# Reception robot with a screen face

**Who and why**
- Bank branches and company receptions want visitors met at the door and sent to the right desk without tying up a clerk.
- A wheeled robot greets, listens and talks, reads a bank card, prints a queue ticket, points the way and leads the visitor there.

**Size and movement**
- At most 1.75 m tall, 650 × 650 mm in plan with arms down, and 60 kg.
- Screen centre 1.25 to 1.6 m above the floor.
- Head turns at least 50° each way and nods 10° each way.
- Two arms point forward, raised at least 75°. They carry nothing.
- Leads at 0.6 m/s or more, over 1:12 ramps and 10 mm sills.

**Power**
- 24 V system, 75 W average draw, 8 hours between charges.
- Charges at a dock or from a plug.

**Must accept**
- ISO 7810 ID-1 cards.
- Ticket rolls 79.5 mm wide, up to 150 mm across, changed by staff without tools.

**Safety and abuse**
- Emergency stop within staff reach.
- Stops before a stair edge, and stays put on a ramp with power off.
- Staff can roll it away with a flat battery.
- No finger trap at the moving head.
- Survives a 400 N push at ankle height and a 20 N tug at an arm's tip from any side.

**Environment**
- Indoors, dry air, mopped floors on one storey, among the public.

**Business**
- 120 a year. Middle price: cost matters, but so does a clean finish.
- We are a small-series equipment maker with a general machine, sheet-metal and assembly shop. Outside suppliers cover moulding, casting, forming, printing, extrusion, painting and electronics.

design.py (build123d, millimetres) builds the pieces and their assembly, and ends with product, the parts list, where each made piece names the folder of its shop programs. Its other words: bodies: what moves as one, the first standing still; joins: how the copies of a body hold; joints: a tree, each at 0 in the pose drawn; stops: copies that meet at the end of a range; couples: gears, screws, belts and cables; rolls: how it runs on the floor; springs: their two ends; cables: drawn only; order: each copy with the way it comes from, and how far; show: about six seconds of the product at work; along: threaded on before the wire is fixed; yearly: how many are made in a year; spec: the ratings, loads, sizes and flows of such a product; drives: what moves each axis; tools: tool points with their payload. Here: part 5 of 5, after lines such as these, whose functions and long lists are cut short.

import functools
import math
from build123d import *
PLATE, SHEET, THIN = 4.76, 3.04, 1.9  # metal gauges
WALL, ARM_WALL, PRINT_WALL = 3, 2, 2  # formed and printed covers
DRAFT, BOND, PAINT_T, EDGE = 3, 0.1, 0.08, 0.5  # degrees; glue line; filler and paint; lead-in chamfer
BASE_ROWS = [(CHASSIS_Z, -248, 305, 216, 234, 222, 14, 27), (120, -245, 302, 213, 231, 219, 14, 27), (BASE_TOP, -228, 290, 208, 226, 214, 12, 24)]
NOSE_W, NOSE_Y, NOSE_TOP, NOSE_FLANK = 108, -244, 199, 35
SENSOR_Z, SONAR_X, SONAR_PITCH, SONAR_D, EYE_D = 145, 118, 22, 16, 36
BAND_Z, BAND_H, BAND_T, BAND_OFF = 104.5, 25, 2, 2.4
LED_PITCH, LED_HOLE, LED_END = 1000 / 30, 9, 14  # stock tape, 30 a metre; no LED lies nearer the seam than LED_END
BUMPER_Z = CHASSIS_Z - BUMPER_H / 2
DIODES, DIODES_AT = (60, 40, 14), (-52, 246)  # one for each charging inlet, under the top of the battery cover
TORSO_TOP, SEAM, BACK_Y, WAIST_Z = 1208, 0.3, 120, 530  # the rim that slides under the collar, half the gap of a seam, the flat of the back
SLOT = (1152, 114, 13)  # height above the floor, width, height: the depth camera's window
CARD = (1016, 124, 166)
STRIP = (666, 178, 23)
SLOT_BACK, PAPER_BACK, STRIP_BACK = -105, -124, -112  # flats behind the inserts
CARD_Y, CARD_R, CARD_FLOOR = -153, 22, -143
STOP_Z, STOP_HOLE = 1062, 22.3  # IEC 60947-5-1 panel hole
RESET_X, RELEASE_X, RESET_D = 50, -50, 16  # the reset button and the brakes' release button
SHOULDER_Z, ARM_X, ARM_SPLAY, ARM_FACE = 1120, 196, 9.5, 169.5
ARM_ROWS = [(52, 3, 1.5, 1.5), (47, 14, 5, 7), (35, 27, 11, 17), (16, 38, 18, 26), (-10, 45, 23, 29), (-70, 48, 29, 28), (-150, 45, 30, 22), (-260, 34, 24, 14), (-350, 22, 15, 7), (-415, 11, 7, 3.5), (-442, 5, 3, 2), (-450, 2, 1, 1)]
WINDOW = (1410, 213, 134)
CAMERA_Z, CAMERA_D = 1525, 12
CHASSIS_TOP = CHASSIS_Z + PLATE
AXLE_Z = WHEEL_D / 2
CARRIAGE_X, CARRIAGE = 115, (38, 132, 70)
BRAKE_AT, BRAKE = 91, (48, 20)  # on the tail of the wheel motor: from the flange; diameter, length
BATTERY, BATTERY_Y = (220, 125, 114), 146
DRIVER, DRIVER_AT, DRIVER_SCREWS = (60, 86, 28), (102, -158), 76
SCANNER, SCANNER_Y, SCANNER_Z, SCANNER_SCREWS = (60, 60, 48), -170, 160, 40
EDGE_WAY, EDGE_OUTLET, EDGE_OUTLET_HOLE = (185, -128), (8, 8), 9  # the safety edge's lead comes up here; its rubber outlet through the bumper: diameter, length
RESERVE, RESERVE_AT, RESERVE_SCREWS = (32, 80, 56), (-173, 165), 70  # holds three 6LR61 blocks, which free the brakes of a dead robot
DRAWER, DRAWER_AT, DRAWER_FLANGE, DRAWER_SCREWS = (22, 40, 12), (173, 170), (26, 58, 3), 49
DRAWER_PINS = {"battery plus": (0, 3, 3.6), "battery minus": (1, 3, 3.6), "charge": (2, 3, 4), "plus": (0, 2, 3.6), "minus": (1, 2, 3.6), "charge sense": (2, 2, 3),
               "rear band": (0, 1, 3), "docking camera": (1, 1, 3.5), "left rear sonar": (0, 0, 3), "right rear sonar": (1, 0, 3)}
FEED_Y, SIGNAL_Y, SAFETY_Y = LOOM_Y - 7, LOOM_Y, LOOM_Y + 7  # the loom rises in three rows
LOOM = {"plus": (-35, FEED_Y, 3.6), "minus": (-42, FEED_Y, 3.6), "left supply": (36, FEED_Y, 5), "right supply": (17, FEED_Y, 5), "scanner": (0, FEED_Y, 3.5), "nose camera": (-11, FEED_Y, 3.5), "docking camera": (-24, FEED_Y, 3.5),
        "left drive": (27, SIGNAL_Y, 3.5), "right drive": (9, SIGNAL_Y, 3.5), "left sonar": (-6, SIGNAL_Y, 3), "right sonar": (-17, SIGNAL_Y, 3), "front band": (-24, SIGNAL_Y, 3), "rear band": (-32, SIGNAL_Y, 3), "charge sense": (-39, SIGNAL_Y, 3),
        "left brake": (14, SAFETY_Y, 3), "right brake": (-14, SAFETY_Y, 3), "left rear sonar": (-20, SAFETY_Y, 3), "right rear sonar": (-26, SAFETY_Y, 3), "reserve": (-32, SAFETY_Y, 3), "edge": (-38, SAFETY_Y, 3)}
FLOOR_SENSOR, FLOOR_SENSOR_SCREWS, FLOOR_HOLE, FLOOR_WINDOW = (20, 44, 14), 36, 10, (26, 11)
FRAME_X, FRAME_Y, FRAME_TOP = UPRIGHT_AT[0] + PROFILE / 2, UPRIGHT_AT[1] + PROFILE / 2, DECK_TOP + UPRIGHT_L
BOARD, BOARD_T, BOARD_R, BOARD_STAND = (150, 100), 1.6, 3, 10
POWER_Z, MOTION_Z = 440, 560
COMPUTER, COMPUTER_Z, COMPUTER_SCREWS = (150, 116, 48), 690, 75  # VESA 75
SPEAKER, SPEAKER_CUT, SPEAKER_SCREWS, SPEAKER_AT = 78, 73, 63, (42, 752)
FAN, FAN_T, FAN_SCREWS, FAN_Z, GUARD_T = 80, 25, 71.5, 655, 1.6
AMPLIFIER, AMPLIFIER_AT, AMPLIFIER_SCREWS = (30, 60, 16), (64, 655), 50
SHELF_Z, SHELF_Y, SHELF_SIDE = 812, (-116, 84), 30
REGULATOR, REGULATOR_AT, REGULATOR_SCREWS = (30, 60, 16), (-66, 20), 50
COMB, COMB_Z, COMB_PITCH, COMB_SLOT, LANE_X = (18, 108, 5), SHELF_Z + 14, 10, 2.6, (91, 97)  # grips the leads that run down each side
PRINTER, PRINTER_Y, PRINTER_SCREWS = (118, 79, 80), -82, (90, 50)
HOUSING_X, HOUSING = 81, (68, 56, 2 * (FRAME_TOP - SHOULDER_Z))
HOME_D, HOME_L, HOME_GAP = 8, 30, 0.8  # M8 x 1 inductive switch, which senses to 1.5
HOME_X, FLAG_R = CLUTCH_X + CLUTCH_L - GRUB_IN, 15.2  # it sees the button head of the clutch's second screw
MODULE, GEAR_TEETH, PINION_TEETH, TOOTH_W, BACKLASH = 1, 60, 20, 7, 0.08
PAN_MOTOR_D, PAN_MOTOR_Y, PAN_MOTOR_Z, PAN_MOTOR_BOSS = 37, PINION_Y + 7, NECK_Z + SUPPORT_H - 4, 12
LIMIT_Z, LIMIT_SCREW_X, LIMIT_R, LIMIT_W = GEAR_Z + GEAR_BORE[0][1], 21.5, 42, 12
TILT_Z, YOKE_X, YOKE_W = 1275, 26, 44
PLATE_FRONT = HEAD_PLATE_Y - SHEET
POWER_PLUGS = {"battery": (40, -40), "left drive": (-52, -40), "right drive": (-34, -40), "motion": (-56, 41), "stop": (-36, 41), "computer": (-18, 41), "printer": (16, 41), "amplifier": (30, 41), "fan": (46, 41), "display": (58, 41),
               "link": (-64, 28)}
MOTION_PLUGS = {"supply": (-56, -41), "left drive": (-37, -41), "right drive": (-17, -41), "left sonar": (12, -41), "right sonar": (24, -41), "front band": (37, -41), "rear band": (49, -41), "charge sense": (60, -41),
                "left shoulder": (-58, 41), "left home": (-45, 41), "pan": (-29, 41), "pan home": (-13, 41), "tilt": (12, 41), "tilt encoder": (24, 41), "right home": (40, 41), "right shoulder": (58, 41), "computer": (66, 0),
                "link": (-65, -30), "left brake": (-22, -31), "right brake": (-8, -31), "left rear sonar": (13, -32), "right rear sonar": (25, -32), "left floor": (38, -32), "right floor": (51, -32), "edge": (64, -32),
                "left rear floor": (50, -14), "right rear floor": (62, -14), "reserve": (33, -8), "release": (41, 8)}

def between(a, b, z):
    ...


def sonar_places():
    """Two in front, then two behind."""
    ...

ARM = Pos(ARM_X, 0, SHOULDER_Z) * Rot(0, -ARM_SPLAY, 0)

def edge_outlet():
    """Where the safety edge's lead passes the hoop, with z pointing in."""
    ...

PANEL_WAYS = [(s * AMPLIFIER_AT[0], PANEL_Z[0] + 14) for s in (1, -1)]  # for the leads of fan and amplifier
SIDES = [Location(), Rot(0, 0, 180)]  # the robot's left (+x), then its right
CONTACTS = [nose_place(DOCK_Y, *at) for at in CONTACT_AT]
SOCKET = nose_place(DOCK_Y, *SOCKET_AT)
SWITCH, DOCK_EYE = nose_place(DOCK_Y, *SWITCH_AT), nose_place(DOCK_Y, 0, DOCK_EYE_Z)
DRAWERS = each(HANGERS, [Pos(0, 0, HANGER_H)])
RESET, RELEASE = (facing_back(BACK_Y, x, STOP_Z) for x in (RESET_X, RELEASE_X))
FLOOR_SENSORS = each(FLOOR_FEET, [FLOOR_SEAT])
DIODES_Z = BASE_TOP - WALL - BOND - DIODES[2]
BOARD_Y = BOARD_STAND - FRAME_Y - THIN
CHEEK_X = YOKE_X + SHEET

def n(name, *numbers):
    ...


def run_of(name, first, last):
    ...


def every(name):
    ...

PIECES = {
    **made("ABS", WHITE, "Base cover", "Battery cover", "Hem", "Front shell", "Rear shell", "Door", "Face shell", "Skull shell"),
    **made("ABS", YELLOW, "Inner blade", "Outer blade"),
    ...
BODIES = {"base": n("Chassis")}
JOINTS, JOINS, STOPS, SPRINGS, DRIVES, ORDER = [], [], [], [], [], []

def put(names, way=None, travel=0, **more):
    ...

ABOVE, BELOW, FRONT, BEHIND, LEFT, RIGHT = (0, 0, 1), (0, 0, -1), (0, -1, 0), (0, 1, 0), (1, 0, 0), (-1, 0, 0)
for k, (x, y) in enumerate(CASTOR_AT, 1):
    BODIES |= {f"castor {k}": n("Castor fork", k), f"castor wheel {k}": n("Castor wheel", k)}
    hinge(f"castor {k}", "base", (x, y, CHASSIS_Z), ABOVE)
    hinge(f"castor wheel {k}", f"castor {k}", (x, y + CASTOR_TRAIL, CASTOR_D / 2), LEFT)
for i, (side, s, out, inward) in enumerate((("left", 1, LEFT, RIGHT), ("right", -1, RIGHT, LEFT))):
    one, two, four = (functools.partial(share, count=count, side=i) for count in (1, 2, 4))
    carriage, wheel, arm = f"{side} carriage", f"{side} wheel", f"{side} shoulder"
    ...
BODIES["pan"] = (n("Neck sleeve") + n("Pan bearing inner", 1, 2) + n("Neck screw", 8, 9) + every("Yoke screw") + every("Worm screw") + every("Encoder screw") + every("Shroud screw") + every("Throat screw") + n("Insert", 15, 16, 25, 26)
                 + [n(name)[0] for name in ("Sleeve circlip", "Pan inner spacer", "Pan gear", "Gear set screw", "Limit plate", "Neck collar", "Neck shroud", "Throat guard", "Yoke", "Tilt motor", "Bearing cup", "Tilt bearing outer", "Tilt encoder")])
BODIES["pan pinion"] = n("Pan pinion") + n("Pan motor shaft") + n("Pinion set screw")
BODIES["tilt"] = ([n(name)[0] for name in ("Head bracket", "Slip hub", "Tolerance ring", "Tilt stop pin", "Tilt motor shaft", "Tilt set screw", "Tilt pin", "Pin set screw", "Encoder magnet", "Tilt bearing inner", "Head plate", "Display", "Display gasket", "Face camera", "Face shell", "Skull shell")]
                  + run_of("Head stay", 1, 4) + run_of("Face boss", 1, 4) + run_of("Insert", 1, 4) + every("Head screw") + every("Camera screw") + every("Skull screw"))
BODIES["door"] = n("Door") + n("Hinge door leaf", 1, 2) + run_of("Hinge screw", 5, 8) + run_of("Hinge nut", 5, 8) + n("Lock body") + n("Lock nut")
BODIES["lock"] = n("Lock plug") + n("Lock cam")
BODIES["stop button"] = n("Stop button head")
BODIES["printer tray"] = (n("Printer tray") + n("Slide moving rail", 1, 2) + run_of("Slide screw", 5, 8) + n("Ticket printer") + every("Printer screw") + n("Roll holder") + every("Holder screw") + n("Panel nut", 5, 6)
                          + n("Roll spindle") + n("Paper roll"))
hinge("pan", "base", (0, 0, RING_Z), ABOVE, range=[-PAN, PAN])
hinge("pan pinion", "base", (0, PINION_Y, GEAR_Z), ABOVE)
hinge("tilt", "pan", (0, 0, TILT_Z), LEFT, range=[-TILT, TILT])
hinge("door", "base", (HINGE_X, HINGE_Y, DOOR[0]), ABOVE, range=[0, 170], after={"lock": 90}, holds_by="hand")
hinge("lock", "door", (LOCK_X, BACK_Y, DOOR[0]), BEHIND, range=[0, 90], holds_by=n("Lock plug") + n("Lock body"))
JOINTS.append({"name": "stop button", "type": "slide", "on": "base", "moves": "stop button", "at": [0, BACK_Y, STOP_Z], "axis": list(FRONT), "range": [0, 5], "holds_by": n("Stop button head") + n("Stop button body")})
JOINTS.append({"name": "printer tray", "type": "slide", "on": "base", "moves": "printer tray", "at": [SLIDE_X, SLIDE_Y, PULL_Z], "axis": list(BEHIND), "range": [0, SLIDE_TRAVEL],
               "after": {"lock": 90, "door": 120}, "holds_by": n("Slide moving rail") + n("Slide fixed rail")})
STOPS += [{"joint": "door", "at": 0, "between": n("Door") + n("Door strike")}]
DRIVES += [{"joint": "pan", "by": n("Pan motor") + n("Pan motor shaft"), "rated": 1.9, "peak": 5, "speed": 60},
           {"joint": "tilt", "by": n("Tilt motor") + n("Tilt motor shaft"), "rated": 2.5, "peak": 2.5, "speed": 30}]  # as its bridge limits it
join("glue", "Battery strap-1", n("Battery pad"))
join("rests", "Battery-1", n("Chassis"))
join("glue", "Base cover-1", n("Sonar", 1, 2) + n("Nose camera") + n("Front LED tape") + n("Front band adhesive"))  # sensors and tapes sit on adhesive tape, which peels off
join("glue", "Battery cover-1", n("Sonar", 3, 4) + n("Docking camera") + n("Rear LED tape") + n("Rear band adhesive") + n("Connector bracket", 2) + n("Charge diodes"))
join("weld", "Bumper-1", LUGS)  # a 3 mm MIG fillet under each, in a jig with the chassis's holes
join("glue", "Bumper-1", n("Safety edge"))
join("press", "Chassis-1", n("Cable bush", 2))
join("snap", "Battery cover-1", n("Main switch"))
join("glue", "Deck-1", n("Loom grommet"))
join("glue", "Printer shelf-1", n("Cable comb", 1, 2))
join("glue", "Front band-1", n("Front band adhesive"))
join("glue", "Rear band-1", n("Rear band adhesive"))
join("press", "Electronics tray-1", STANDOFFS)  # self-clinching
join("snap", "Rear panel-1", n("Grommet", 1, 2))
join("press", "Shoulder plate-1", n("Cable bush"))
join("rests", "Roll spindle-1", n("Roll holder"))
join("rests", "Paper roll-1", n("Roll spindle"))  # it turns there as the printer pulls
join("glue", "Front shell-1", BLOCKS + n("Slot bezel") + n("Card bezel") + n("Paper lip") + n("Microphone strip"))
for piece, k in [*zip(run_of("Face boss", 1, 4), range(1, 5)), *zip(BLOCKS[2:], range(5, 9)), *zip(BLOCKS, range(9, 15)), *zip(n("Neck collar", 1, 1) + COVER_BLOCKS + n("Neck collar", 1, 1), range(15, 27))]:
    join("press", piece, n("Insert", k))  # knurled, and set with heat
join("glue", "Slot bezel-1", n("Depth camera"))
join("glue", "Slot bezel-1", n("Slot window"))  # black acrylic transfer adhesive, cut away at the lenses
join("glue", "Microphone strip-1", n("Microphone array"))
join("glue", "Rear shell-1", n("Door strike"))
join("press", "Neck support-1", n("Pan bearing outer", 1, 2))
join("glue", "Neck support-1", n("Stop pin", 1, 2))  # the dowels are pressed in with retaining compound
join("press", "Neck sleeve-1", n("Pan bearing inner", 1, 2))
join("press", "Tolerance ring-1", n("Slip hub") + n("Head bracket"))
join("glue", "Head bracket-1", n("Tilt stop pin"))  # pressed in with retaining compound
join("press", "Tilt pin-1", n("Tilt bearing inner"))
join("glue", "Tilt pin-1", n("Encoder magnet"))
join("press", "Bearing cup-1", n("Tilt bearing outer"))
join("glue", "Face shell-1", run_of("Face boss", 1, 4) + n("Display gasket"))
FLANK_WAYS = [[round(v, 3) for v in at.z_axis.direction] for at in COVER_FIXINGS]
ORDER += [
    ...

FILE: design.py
    put(n("Neck shroud"), BEHIND, 120), put(every("Shroud screw"), ABOVE, 10), put(n("Throat guard"), FRONT, 75), put(every("Throat screw"), ABOVE, 10),
    put(["@head"], FRONT, 140), put(run_of("Head screw", 9, 12), FRONT, 10), put(["@face"], FRONT, 25), put(run_of("Head screw", 13, 16), BEHIND, 10),
    put(n("Skull shell"), BEHIND, 150), put(every("Skull screw"), BEHIND, 12),
    # Battery, paper and covers go in last, and so come out with the robot standing whole
    put(["@battery"], path=[[0, 0, 6], [0, 235, 0]]), put(every("Strap screw"), ABOVE, 14), put(["@roll"], path=[[0, 0, 22], [0, 160, 0]]),
    put(["@base cover"], FRONT, 150), put(["@battery cover"], path=[[0, 0, 22], [0, 425, 0]]), *[put(n("Cover screw", k), way, 12) for k, way in enumerate(FLANK_WAYS, 1)],
    put(["@front shell"], FRONT, 160), put(every("Block screw"), BELOW, 10), put(["@rear shell"], BEHIND, 130),
    put(n("Seam screw", 1), (0.97, 0.06, 0.22), 12), put(n("Seam screw", 2), (-0.97, 0.06, 0.22), 12), put(n("Seam screw", 3, 5), (1, 0.055, 0), 12), put(n("Seam screw", 4, 6), (-1, 0.055, 0), 12),
    put(["@left arm"], LEFT, 30), put(["@right arm"], RIGHT, 30), put(every("Flange set screw"), ABOVE, 50),
]

# ---- Electrics
# Rails:
#   24 V (21 to 29.4), 20 A: battery (20 A fuse in the pack), drawer connector, main switch, power board, on 2.5 mm2 wires. Feeds the printer's regulator (3 A fuse) and the converters (7.5 A fuse).
#   Charging, 5 A: contact bars and socket, each through a fuse and an ideal diode of its own, so that neither is live from the other or from the pack; then by the drawer connector to the pack's charge port.
#     The motion board measures this line and the battery's voltage.
#   27 V reserve, 0.5 A resettable fuse: three alkaline blocks on the chassis (reserve lead). Feeds only the brakes, and only while the release button is held (release lead).
#   24 V wheels, 16 A, and 24 V joints and brakes, 5 A: two relays on the power board. Each wheel driver has a 10 A fuse.
#     A suppressor diode on the motion board clamps the joints' rail when the head or an arm is turned by hand with the relay open.
#   24 V regulated, 3 A: module on the shelf. The printer, 40 W.
#   12 V, 3 A: converter on the power board. The computer and its USB, 34 W: four cameras, scanner, reader, microphones.
#   12 V, 3 A: second converter. Amplifier, display and fan, 28 W.
#   5 V, 3 A, and 3.3 V, 0.5 A: on the motion board. Its controller, sonars, floor sensors, safety edge, LED tapes, encoders.
#     The floor sensors reach the controller through dividers, and the LED tapes take their data from 5 V buffers.
# Loads, and the cable that reaches each:
#   wheel motors, 7.6 A peak, with Hall sensors and encoders: wheel drivers (motor leads), commanded by the motion board
#   wheel brakes, 0.17 A each: a transistor each on the motion board, fed through diodes from the joints' rail or from the reserve (brake leads)
#   shoulder steppers, 1.2 A: two stepper drivers on the motion board (shoulder leads)
#   pan motor with encoder, held to 0.64 A and 5 N m, and tilt motor, held to 0.53 A and 2.5 N m: two bridges on the motion board (pan lead; tilt lead, through the neck)
#   three home switches, tilt encoder, front sonars, four floor sensors, safety edge: inputs of the motion board (one lead each)
#   rear sonars, rear LED tape and the charging line's sense wire: motion board (one lead each, by the drawer connector)
#   stop and reset buttons: power board (stop lead); fan: 12 V, always on (fan lead); speakers: amplifier
# Stop: one contact drops a self-holding relay, which only the reset button picks up again, and the other breaks the drive relays' coils.
#   The controller must also hold those coils on, and reads the latch and both rails (link lead), so it finds a welded contact.
#   The brakes slow it by 1.8 m/s2, which lifts no castor; the controller keeps its own ramps under that. A floor sensor that loses the floor, or its lead, sets them.
#   Near what scanner and sonars see it creeps at 0.06 m/s, and stops in 4 of the safety edge's 6 mm.
# Release: the button switches both brakes off from the reserve, without the controller, the main switch or the pack, and feeds no motor.
#   The robot then rolls with about 20 N, and is braked again as the hand lets go.
# Sockets of different voltage take different plugs. Leads to the base cover and the shells have a service loop, and a plug at each end.
CABLES = []


def lead(d, *route, finish="black rubber"):
    """A cable by the corners of its way, each rounded; a body's name holds for the corners after it."""
    body, knots = "base", []
    for item in route:
        if isinstance(item, str):
            body = item
        else:
            knots.append((body, Vector(item)))
    ways = [(b - a).normalized() for (_, a), (_, b) in zip(knots, knots[1:])]
    through = [(*knots[0], ways[0])]
    for k, (a, b) in enumerate(zip(ways, ways[1:]), 1):
        body, corner = knots[k]
        reach = 3.4 * d * math.tan(math.radians(a.get_angle(b)) / 2) + 1
        through += [(body, corner - a * reach, a), (body, corner + b * reach, b)]
    through.append((*knots[-1], ways[-1]))
    CABLES.append({"d": d, "finish": finish, "through": [[body, [round(v, 2) for v in at], [round(v, 3) for v in way]] for body, at, way in through]})


def socket(plugs, name, z, lane_y):
    """The last corner before a board's socket, and the socket."""
    x, y = plugs[name]
    return [(-x, lane_y, z + y), (-x, BOARD_Y + BOARD_T, z + y)]


def power(name, lane_y):
    return socket(POWER_PLUGS, name, POWER_Z, lane_y)

def motion(name, lane_y):
    return socket(MOTION_PLUGS, name, MOTION_Z, lane_y)


RISER_Z = (275, 345)


def loom(name, route, end, **more):
    """From the base up through its place in the deck's grommet, and across to below its end."""
    x, y, d = LOOM[name]
    lead(d, *route, (x, y, route[-1][2]), (x, y, RISER_Z[0]), (end[0][0], y, RISER_Z[1]), *end, **more)


def side_lane(side, z, end):
    """Down between the uprights from z, through a slot of the comb, and across to its end."""
    _, y, level = end[0]
    return [(side * LANE_X[1], y, z), (side * LANE_X[1], y, level), *end]


COMPUTER_LOW, COMPUTER_HIGH = COMPUTER_Z - COMPUTER[1] / 2, COMPUTER_Z + COMPUTER[1] / 2
UNDER_SHELF, BEHIND_BATTERY, BESIDE_BATTERY = SHELF_Z - 22, 218, 122
DRIVER_TOP, REGULATOR_LOW = CHASSIS_TOP + DRIVER[2] + 6, SHELF_Z - REGULATOR[2]
PRINTER_PLUGS, LOOP_TOP = (PRINTER_Y + PRINTER[1] / 2, 884), 985  # y, z


def port(x, y=-50, under=UNDER_SHELF):
    """Down into the top of the computer."""
    return [(x, y, under), (x, y, COMPUTER_HIGH)]


def data_lane(side, y, z, end):
    """Down the comb's inner row, and under the shelf to the computer."""
    return [(side * LANE_X[0], y, z), (side * LANE_X[0], y, end[0][2]), *end]


def spot(place, *offset):
    return tuple((place * Pos(*offset)).position)


def drawer_pin(half, name, lane_x):
    """From a lead's place on the back of the socket (0) or the plug (1), down or up to its column's level, and across toward the battery."""
    column, row, _ = DRAWER_PINS[name]
    x, y = DRAWER_AT[0] + 7 * (column - 1), DRAWER_AT[1] + 10 * (row - 1.5)
    back, level = (spot(DRAWERS[half], 0, 0, -DRAWER[2] - depth)[2] for depth in (0, 14 + 7 * column))
    return [(x, y, back), (x, y, level), (lane_x, y, level)]


def cover_lead(name, x, *route, **more):
    """From the plug, back beside the battery, behind it as far as x, and on to its end in the battery cover."""
    _, row, d = DRAWER_PINS[name]
    start = drawer_pin(1, name, BESIDE_BATTERY + 5 * row)
    (lane_x, _, z), lane_y = start[-1], BEHIND_BATTERY + 5 * row
    lead(d, *start, (lane_x, lane_y, z), *[(x, lane_y, z)] * (x != lane_x), *route, **more)


def socket_route(name, z):
    """From the socket, forward beside the battery and up to z."""
    row = DRAWER_PINS[name][1]
    x = BESIDE_BATTERY + 5 * (2 - row)
    return [*drawer_pin(0, name, x), (x, 84, z), (84, 50, z)]


# In the battery cover
POLES = (("plus", "red rubber"), ("minus", "black rubber"))
for (pole, finish), u in zip(POLES, (-5, 5)):  # each pole of the main switch has the battery on its upper tag
    for name, v in ((f"battery {pole}", 4), (pole, -4)):
        tag = spot(SWITCH, u, v, -25)
        cover_lead(name, tag[0], spot(SWITCH, u, v, -38), tag, finish=finish)
diodes_end, diodes_back, diodes_level = DIODES_AT[0] + DIODES[0] / 2, DIODES_AT[1] + DIODES[1] / 2, DIODES_Z + 4
for name in ("charge", "charge sense"):
    cover_lead(name, diodes_end)
bars = [spot(at, 0, 0, -WALL - 2.2) for at in CONTACTS]
lead(2.5, bars[0], (bars[0][0], diodes_back - 8, diodes_level), (diodes_end, diodes_back - 8, diodes_level), finish="red rubber")
lead(2.5, bars[1], (bars[1][0], diodes_back, diodes_level))
for (_, finish), u in zip(POLES, (-2.5, 2.5)):
    x, _, z = pin = spot(SOCKET, u, 0, -20)
    lead(2.5, pin, (x, diodes_back - 8, z), (x, diodes_back - 8, DIODES_Z), finish=finish)
eye = spot(DOCK_EYE, 0, -10, -WALL - BOND - 18)
cover_lead("docking camera", eye[0], spot(DOCK_EYE, 0, -10, -36), eye)
tape_y = between(*BASE_ROWS[:2], BAND_Z)[2] + BOND
cover_lead("rear band", LED_PITCH / 2, (LED_PITCH / 2, tape_y - 40, BAND_Z), (LED_PITCH / 2, tape_y, BAND_Z))
left, right = (spot(at, s * (SONAR_PITCH + 2), 0, -WALL - 8) for at, s in zip(sonar_places()[2:], (1, -1)))
cover_lead("left rear sonar", BESIDE_BATTERY, (BESIDE_BATTERY, BEHIND_BATTERY, left[2]), (BESIDE_BATTERY, *left[1:]), left, finish="grey rubber")
cover_lead("right rear sonar", -BESIDE_BATTERY, (-BESIDE_BATTERY, *right[1:]), right, finish="grey rubber")

# In the base
for k, (name, z, finish) in enumerate((("battery plus", 170, "red rubber"), ("battery minus", 165, "black rubber"), ("charge", 139, "black rubber"))):  # to the pack's two plugs
    start = drawer_pin(0, name, 139 - 4 * k)
    x, y, _ = start[-1]
    lead(DRAWER_PINS[name][2], *start, (x, y, z), (BATTERY[0] / 2 + 6, y, z), finish=finish)
for (name, finish), z in zip(POLES, (187, 182)):
    loom(name, socket_route(name, z), [(LOOM[name][0], *at[1:]) for at in power("battery", FEED_Y)], finish=finish)
for name, z in (("left rear sonar", 162), ("right rear sonar", 157), ("rear band", 172), ("charge sense", 177)):
    loom(name, socket_route(name, z), motion(name, LOOM[name][1]), finish="grey rubber")
loom("docking camera", socket_route("docking camera", 167), [(-28, FEED_Y, COMPUTER_LOW)])
loom("reserve", [(RESERVE_AT[0] + RESERVE[0] / 2, RESERVE_AT[1], 120), (-BESIDE_BATTERY, RESERVE_AT[1], 120), (-BESIDE_BATTERY, 84, 160), (-84, 50, 160)], motion("reserve", SAFETY_Y), finish="red rubber")
for side, s in (("left", 1), ("right", -1)):
    x, y, at = s * DRIVER_AT[0], DRIVER_AT[1], sonar_places()[s < 0]
    loom(f"{side} supply", [(x - 18 * s, y, DRIVER_TOP), (x - 18 * s, y, 168), (66 * s, -100, 168)], power(f"{side} drive", FEED_Y), finish="red rubber")
    loom(f"{side} drive", [(x, y, DRIVER_TOP), (x, y, 157), (80 * s, -100, 157)], motion(f"{side} drive", SIGNAL_Y), finish="grey rubber")
    loom(f"{side} sonar", [spot(at, 0, 0, -WALL - 11.3), spot(at, 0, 0, -42), (192 * s, -194, 180), (192 * s, -132, 180), (66 * s, -132, 180), (50 * s, -90, 147)], motion(f"{side} sonar", SIGNAL_Y), finish="grey rubber")
    lead(6, (x + 18 * s, y, DRIVER_TOP), (x + 18 * s, y, 134), (100 * s, -60, 134), (100 * s, 0, 150), f"{side} carriage", (47 * s, 0, 150), (47 * s, 0, AXLE_Z + 36))
    x = s * (CARRIAGE_X - BRAKE_AT - BRAKE[1] / 2)
    loom(f"{side} brake", [f"{side} carriage", (x, 0, AXLE_Z + BRAKE[0] / 2 + 5), (x, 0, 122), "base", (x, 30, 134), (x, 22, 152)], motion(f"{side} brake", SAFETY_Y))
outlet = spot(Pos(0, 0, BUMPER_Z) * edge_outlet(), 0, 0, EDGE_OUTLET[1])
loom("edge", [outlet, (*EDGE_WAY, outlet[2]), (*EDGE_WAY, 122), (160, -88, 122), (70, -76, 130)], motion("edge", SAFETY_Y))
loom("front band", [(LED_PITCH / 2, -246, BAND_Z), (LED_PITCH / 2, -115, BAND_Z), (36, -115, 90), (36, -205, 90), (36, -205, 122), (30, -90, 122)], motion("front band", SIGNAL_Y))
loom("scanner", [(0, SCANNER_Y + SCANNER[1] / 2, 180)], [(0, FEED_Y, COMPUTER_LOW)])
loom("nose camera", [(-11, NOSE_Y + 22.4, 140), (-11, -115, 140), (-11, -115, 110), (-11, -205, 110), (-38, -205, 122), (-38, -90, 132)], [(-17, FEED_Y, COMPUTER_LOW)])

# On the deck, and in the torso
for name, at, lane_y in zip(("left floor", "right floor", "left rear floor", "right rear floor"), FLOOR_SENSORS, (-22, -22, -16, -16)):
    back, end = spot(at, 0, 0, FLOOR_SENSOR[2] + 20), motion(name, lane_y)
    x, y = math.copysign(FRAME_X - 35, back[0]), math.copysign(FRAME_Y, back[1])
    lead(3, spot(at, 0, 0, FLOOR_SENSOR[2]), back, (x, y, back[2]), (x, lane_y, back[2]), (end[0][0], lane_y, RISER_Z[1]), *end)
lead(4, *power("motion", -46)[::-1], *motion("supply", -46), finish="red rubber")
lead(4, *power("computer", -28)[::-1], (51, -28, 560), (51, -24, 600), (51, -38, 618), (51, -38, COMPUTER_LOW), finish="red rubber")
lead(3.5, *motion("computer", -46)[::-1], (-70, -46, 595), (-70, -46, COMPUTER_LOW))
lead(3.5, *power("link", -40)[::-1], *motion("link", -40), finish="yellow rubber")
lead(4, (5, BACK_Y - 47, STOP_Z), (5, 56, STOP_Z), (-74, 46, STOP_Z + 6), (-74, 16, STOP_Z + 6), (40, 22, STOP_Z + 6), *side_lane(1, STOP_Z + 6, power("stop", 40)), finish="yellow rubber")
for s in (1, -1):
    lead(1.6, (RESET_X + 3 * s, BACK_Y - 31, STOP_Z), (RESET_X + 3 * s, BACK_Y - 42 - 2 * s, STOP_Z), (9.85, BACK_Y - 42 - 2 * s, STOP_Z), finish="yellow rubber")
for k, (u, lane) in enumerate(zip((3, -3), LANE_X)):  # the release button's two wires
    top, end = STOP_Z - 7 + 3 * k, [(x, y, z - 2 * k) for x, y, z in motion("release", 40)]
    lead(2, spot(RELEASE, u, 0, -34), (RELEASE_X - u, 40, top), (-lane, 40, top), (-lane, *end[0][1:]), *end, finish="red rubber")
lead(4, (REGULATOR_AT[0], 30, REGULATOR_LOW), (REGULATOR_AT[0], 30, 560), *power("printer", 30), finish="red rubber")


def printer_loop(side):
    """From the printer, up beside the roll in a loop that follows the tray out, and into the side lane."""
    x, (y, z) = side * 52, PRINTER_PLUGS
    return ["printer tray", (x, y, z), (x, y + 24, z), "base", (x, 46, z - 24), (x, 76, z + 40), (x, 30, LOOP_TOP)]


lead(4, *printer_loop(-1), (-LANE_X[1], 30, LOOP_TOP), (-LANE_X[1], 30, REGULATOR_LOW - 20), (REGULATOR_AT[0], 10, REGULATOR_LOW - 20), (REGULATOR_AT[0], 10, REGULATOR_LOW), finish="red rubber")
lead(3.5, *printer_loop(1), *data_lane(1, 0, LOOP_TOP, port(18, -44)))
lead(3, (0, CARD_FLOOR, CARD[0]), (0, -115, CARD[0]), (0, -115, 925), (0, -85, 925), (0, -85, CARD[0]), *data_lane(-1, -50, CARD[0], port(-56)))
lead(3, (30, SLOT_BACK + 6, SLOT[0] - 10), (30, SLOT_BACK + 6, 965), (30, -67, 965), (30, -67, 1060), *data_lane(1, -50, 1060, port(56)))
lead(3, (30, STRIP_BACK - 4, STRIP[0]), (30, -100, STRIP[0]), (30, -100, 575), (0, -92, 575), (0, -92, UNDER_SHELF), *port(30, -60))
(way_x, way_z), behind = PANEL_WAYS[0], FRAME_Y + THIN + 15
lead(3, *power("fan", 20)[::-1], (-way_x, 20, way_z), (-way_x, behind, way_z), (-way_x, behind, FAN_Z - 15), (-FAN / 2, behind, FAN_Z - 15))
lead(3, *power("amplifier", 12)[::-1], (way_x - 3, 12, way_z - 2), (way_x - 3, behind - 2, way_z - 2), (way_x - 3, behind - 2, AMPLIFIER_AT[1] - 19), finish="red rubber")
lead(3, (way_x + 3, -45, COMPUTER_LOW), (way_x + 3, -45, way_z - 2), (way_x + 3, behind - 2, way_z - 2), (way_x + 3, behind - 2, AMPLIFIER_AT[1] - 19))
for s in (1, -1):
    x = way_x + 2 * s
    lead(2.5, (x, behind - 4, AMPLIFIER_AT[1] - 19), (x, behind - 4, way_z + 3), (x, 56 + 7 * s, way_z + 3), (s * SPEAKER_AT[0], 63.4, 690), (s * SPEAKER_AT[0], 63.4, SPEAKER_AT[1] - 33))

# To the shoulders and the neck
for side, s in (("left", 1), ("right", -1)):
    x = (HOUSING_X - 60.5) * s
    lead(4, (x, 0, SHOULDER_Z - 27), (x, 0, 1072), *side_lane(s, 1072, motion(f"{side} shoulder", -40)), finish="grey rubber")
    lead(3, (HOME_X * s, 0, SHOULDER_Z - FLAG_R - HOME_GAP - HOME_L), (HOME_X * s, 0, 1058), *side_lane(s, 1058, motion(f"{side} home", -30)))
lead(4, (0, PAN_MOTOR_Y, PAN_MOTOR_Z - 70.3), (0, PAN_MOTOR_Y, 1080), *side_lane(1, 1080, motion("pan", 20)), finish="grey rubber")
lead(3, (0, -LIMIT_R, LIMIT_Z - HOME_GAP - HOME_L), (0, -LIMIT_R, 1045), *side_lane(1, 1045, motion("pan home", 30)))


def through_neck(x, y, z):
    """Down the sleeve's bore, where the head's leads twist."""
    return ["pan", (x, 26 + y, 1262), (x, y, 1234), "base", (x, y, z)]


lead(3, "pan", (CHEEK_X + 16.5, 10, TILT_Z + 99), (CHEEK_X + 16.5, 10, TILT_Z + 114), (CHEEK_X + 16.5, 36, TILT_Z + 114), (CHEEK_X + 16.5, 36, 1330), (14, 32, 1300),
     *through_neck(4.5, 4.5, 1036), (-20, 16, 1036), *side_lane(-1, 1036, motion("tilt", 10)), finish="grey rubber")
lead(3, "pan", (-CHEEK_X - 21, 0, TILT_Z + 5), (-CHEEK_X - 35, 0, TILT_Z + 5), (-CHEEK_X - 35, 32, TILT_Z + 16), (-14, 32, TILT_Z + 16), *through_neck(-4.5, 4.5, 1052), *side_lane(-1, 1052, motion("tilt encoder", -10)))
lead(4.5, "tilt", (-80, PLATE_FRONT + 4, WINDOW[0] - 30), (-80, -20, WINDOW[0] - 30), (-50, 8, 1345), (-6, 22, 1320), *through_neck(-4.5, -4.5, 1020), *data_lane(-1, 20, 1020, port(-35, -42, UNDER_SHELF - 12)))
lead(3, "tilt", (-80, PLATE_FRONT + 4, WINDOW[0] - 10), (-80, -14, WINDOW[0] - 10), (-46, 20, 1362), (0, 30, 1325), *through_neck(0, 0, 1002), *side_lane(-1, 1002, power("display", 0)), finish="red rubber")
lead(3.5, "tilt", (0, PLATE_FRONT, CAMERA_Z), (0, -30, CAMERA_Z), (0, 0, 1450), (4, 22, 1330), *through_neck(4.5, -4.5, 1010), *data_lane(1, 10, 1010, port(-6)))

product = {
    "name": "Reception robot with screen face",
    "yearly": 120,
    "pieces": PIECES,
    "bodies": BODIES,
    "joins": JOINS,
    "joints": JOINTS,
    "stops": STOPS,
    "springs": SPRINGS,
    "drives": DRIVES,
    "tools": [{"on": f"Outer blade-{k}", "at": [round(v) for v in (side * ARM * Pos(0, 0, ARM_ROWS[-1][0])).position], "payload_kg": 0} for k, side in enumerate(SIDES, 1)],  # the blades only point
    "couples": [{"follows": "pan pinion", "drive": "pan", "ratio": -GEAR_TEETH / PINION_TEETH, "between": n("Pan pinion") + n("Pan gear")}],
    "rolls": {"along": list(FRONT), "wheels": [["left wheel", "Tyre-1"], ["right wheel", "Tyre-2"]] + [[f"castor wheel {k}", f"Castor wheel-{k}"] for k in range(1, 5)]},
    "cables": CABLES,
    "order": ORDER,
    "show": [
        {"move": {"roll": 400}, "seconds": 1.3},
        {"light": True, "move": {"pan": 45, "tilt": -10, "left shoulder": 80}, "seconds": 1.4},
        {"move": {"pan": -45, "tilt": 12, "left shoulder": 10, "right shoulder": 85}, "seconds": 1.6},
        {"move": {"pan": 0, "tilt": -8, "left shoulder": 45, "right shoulder": 45}, "seconds": 0.9},
        {"move": {"roll": 700, "tilt": 0, "left shoulder": 0, "right shoulder": 0}, "seconds": 1.2},
    ],
    "spec": {"grams": 53000, "size": [548, 570, 1555], "volts": 24, "watts": 75, "run_hours": 8},
}
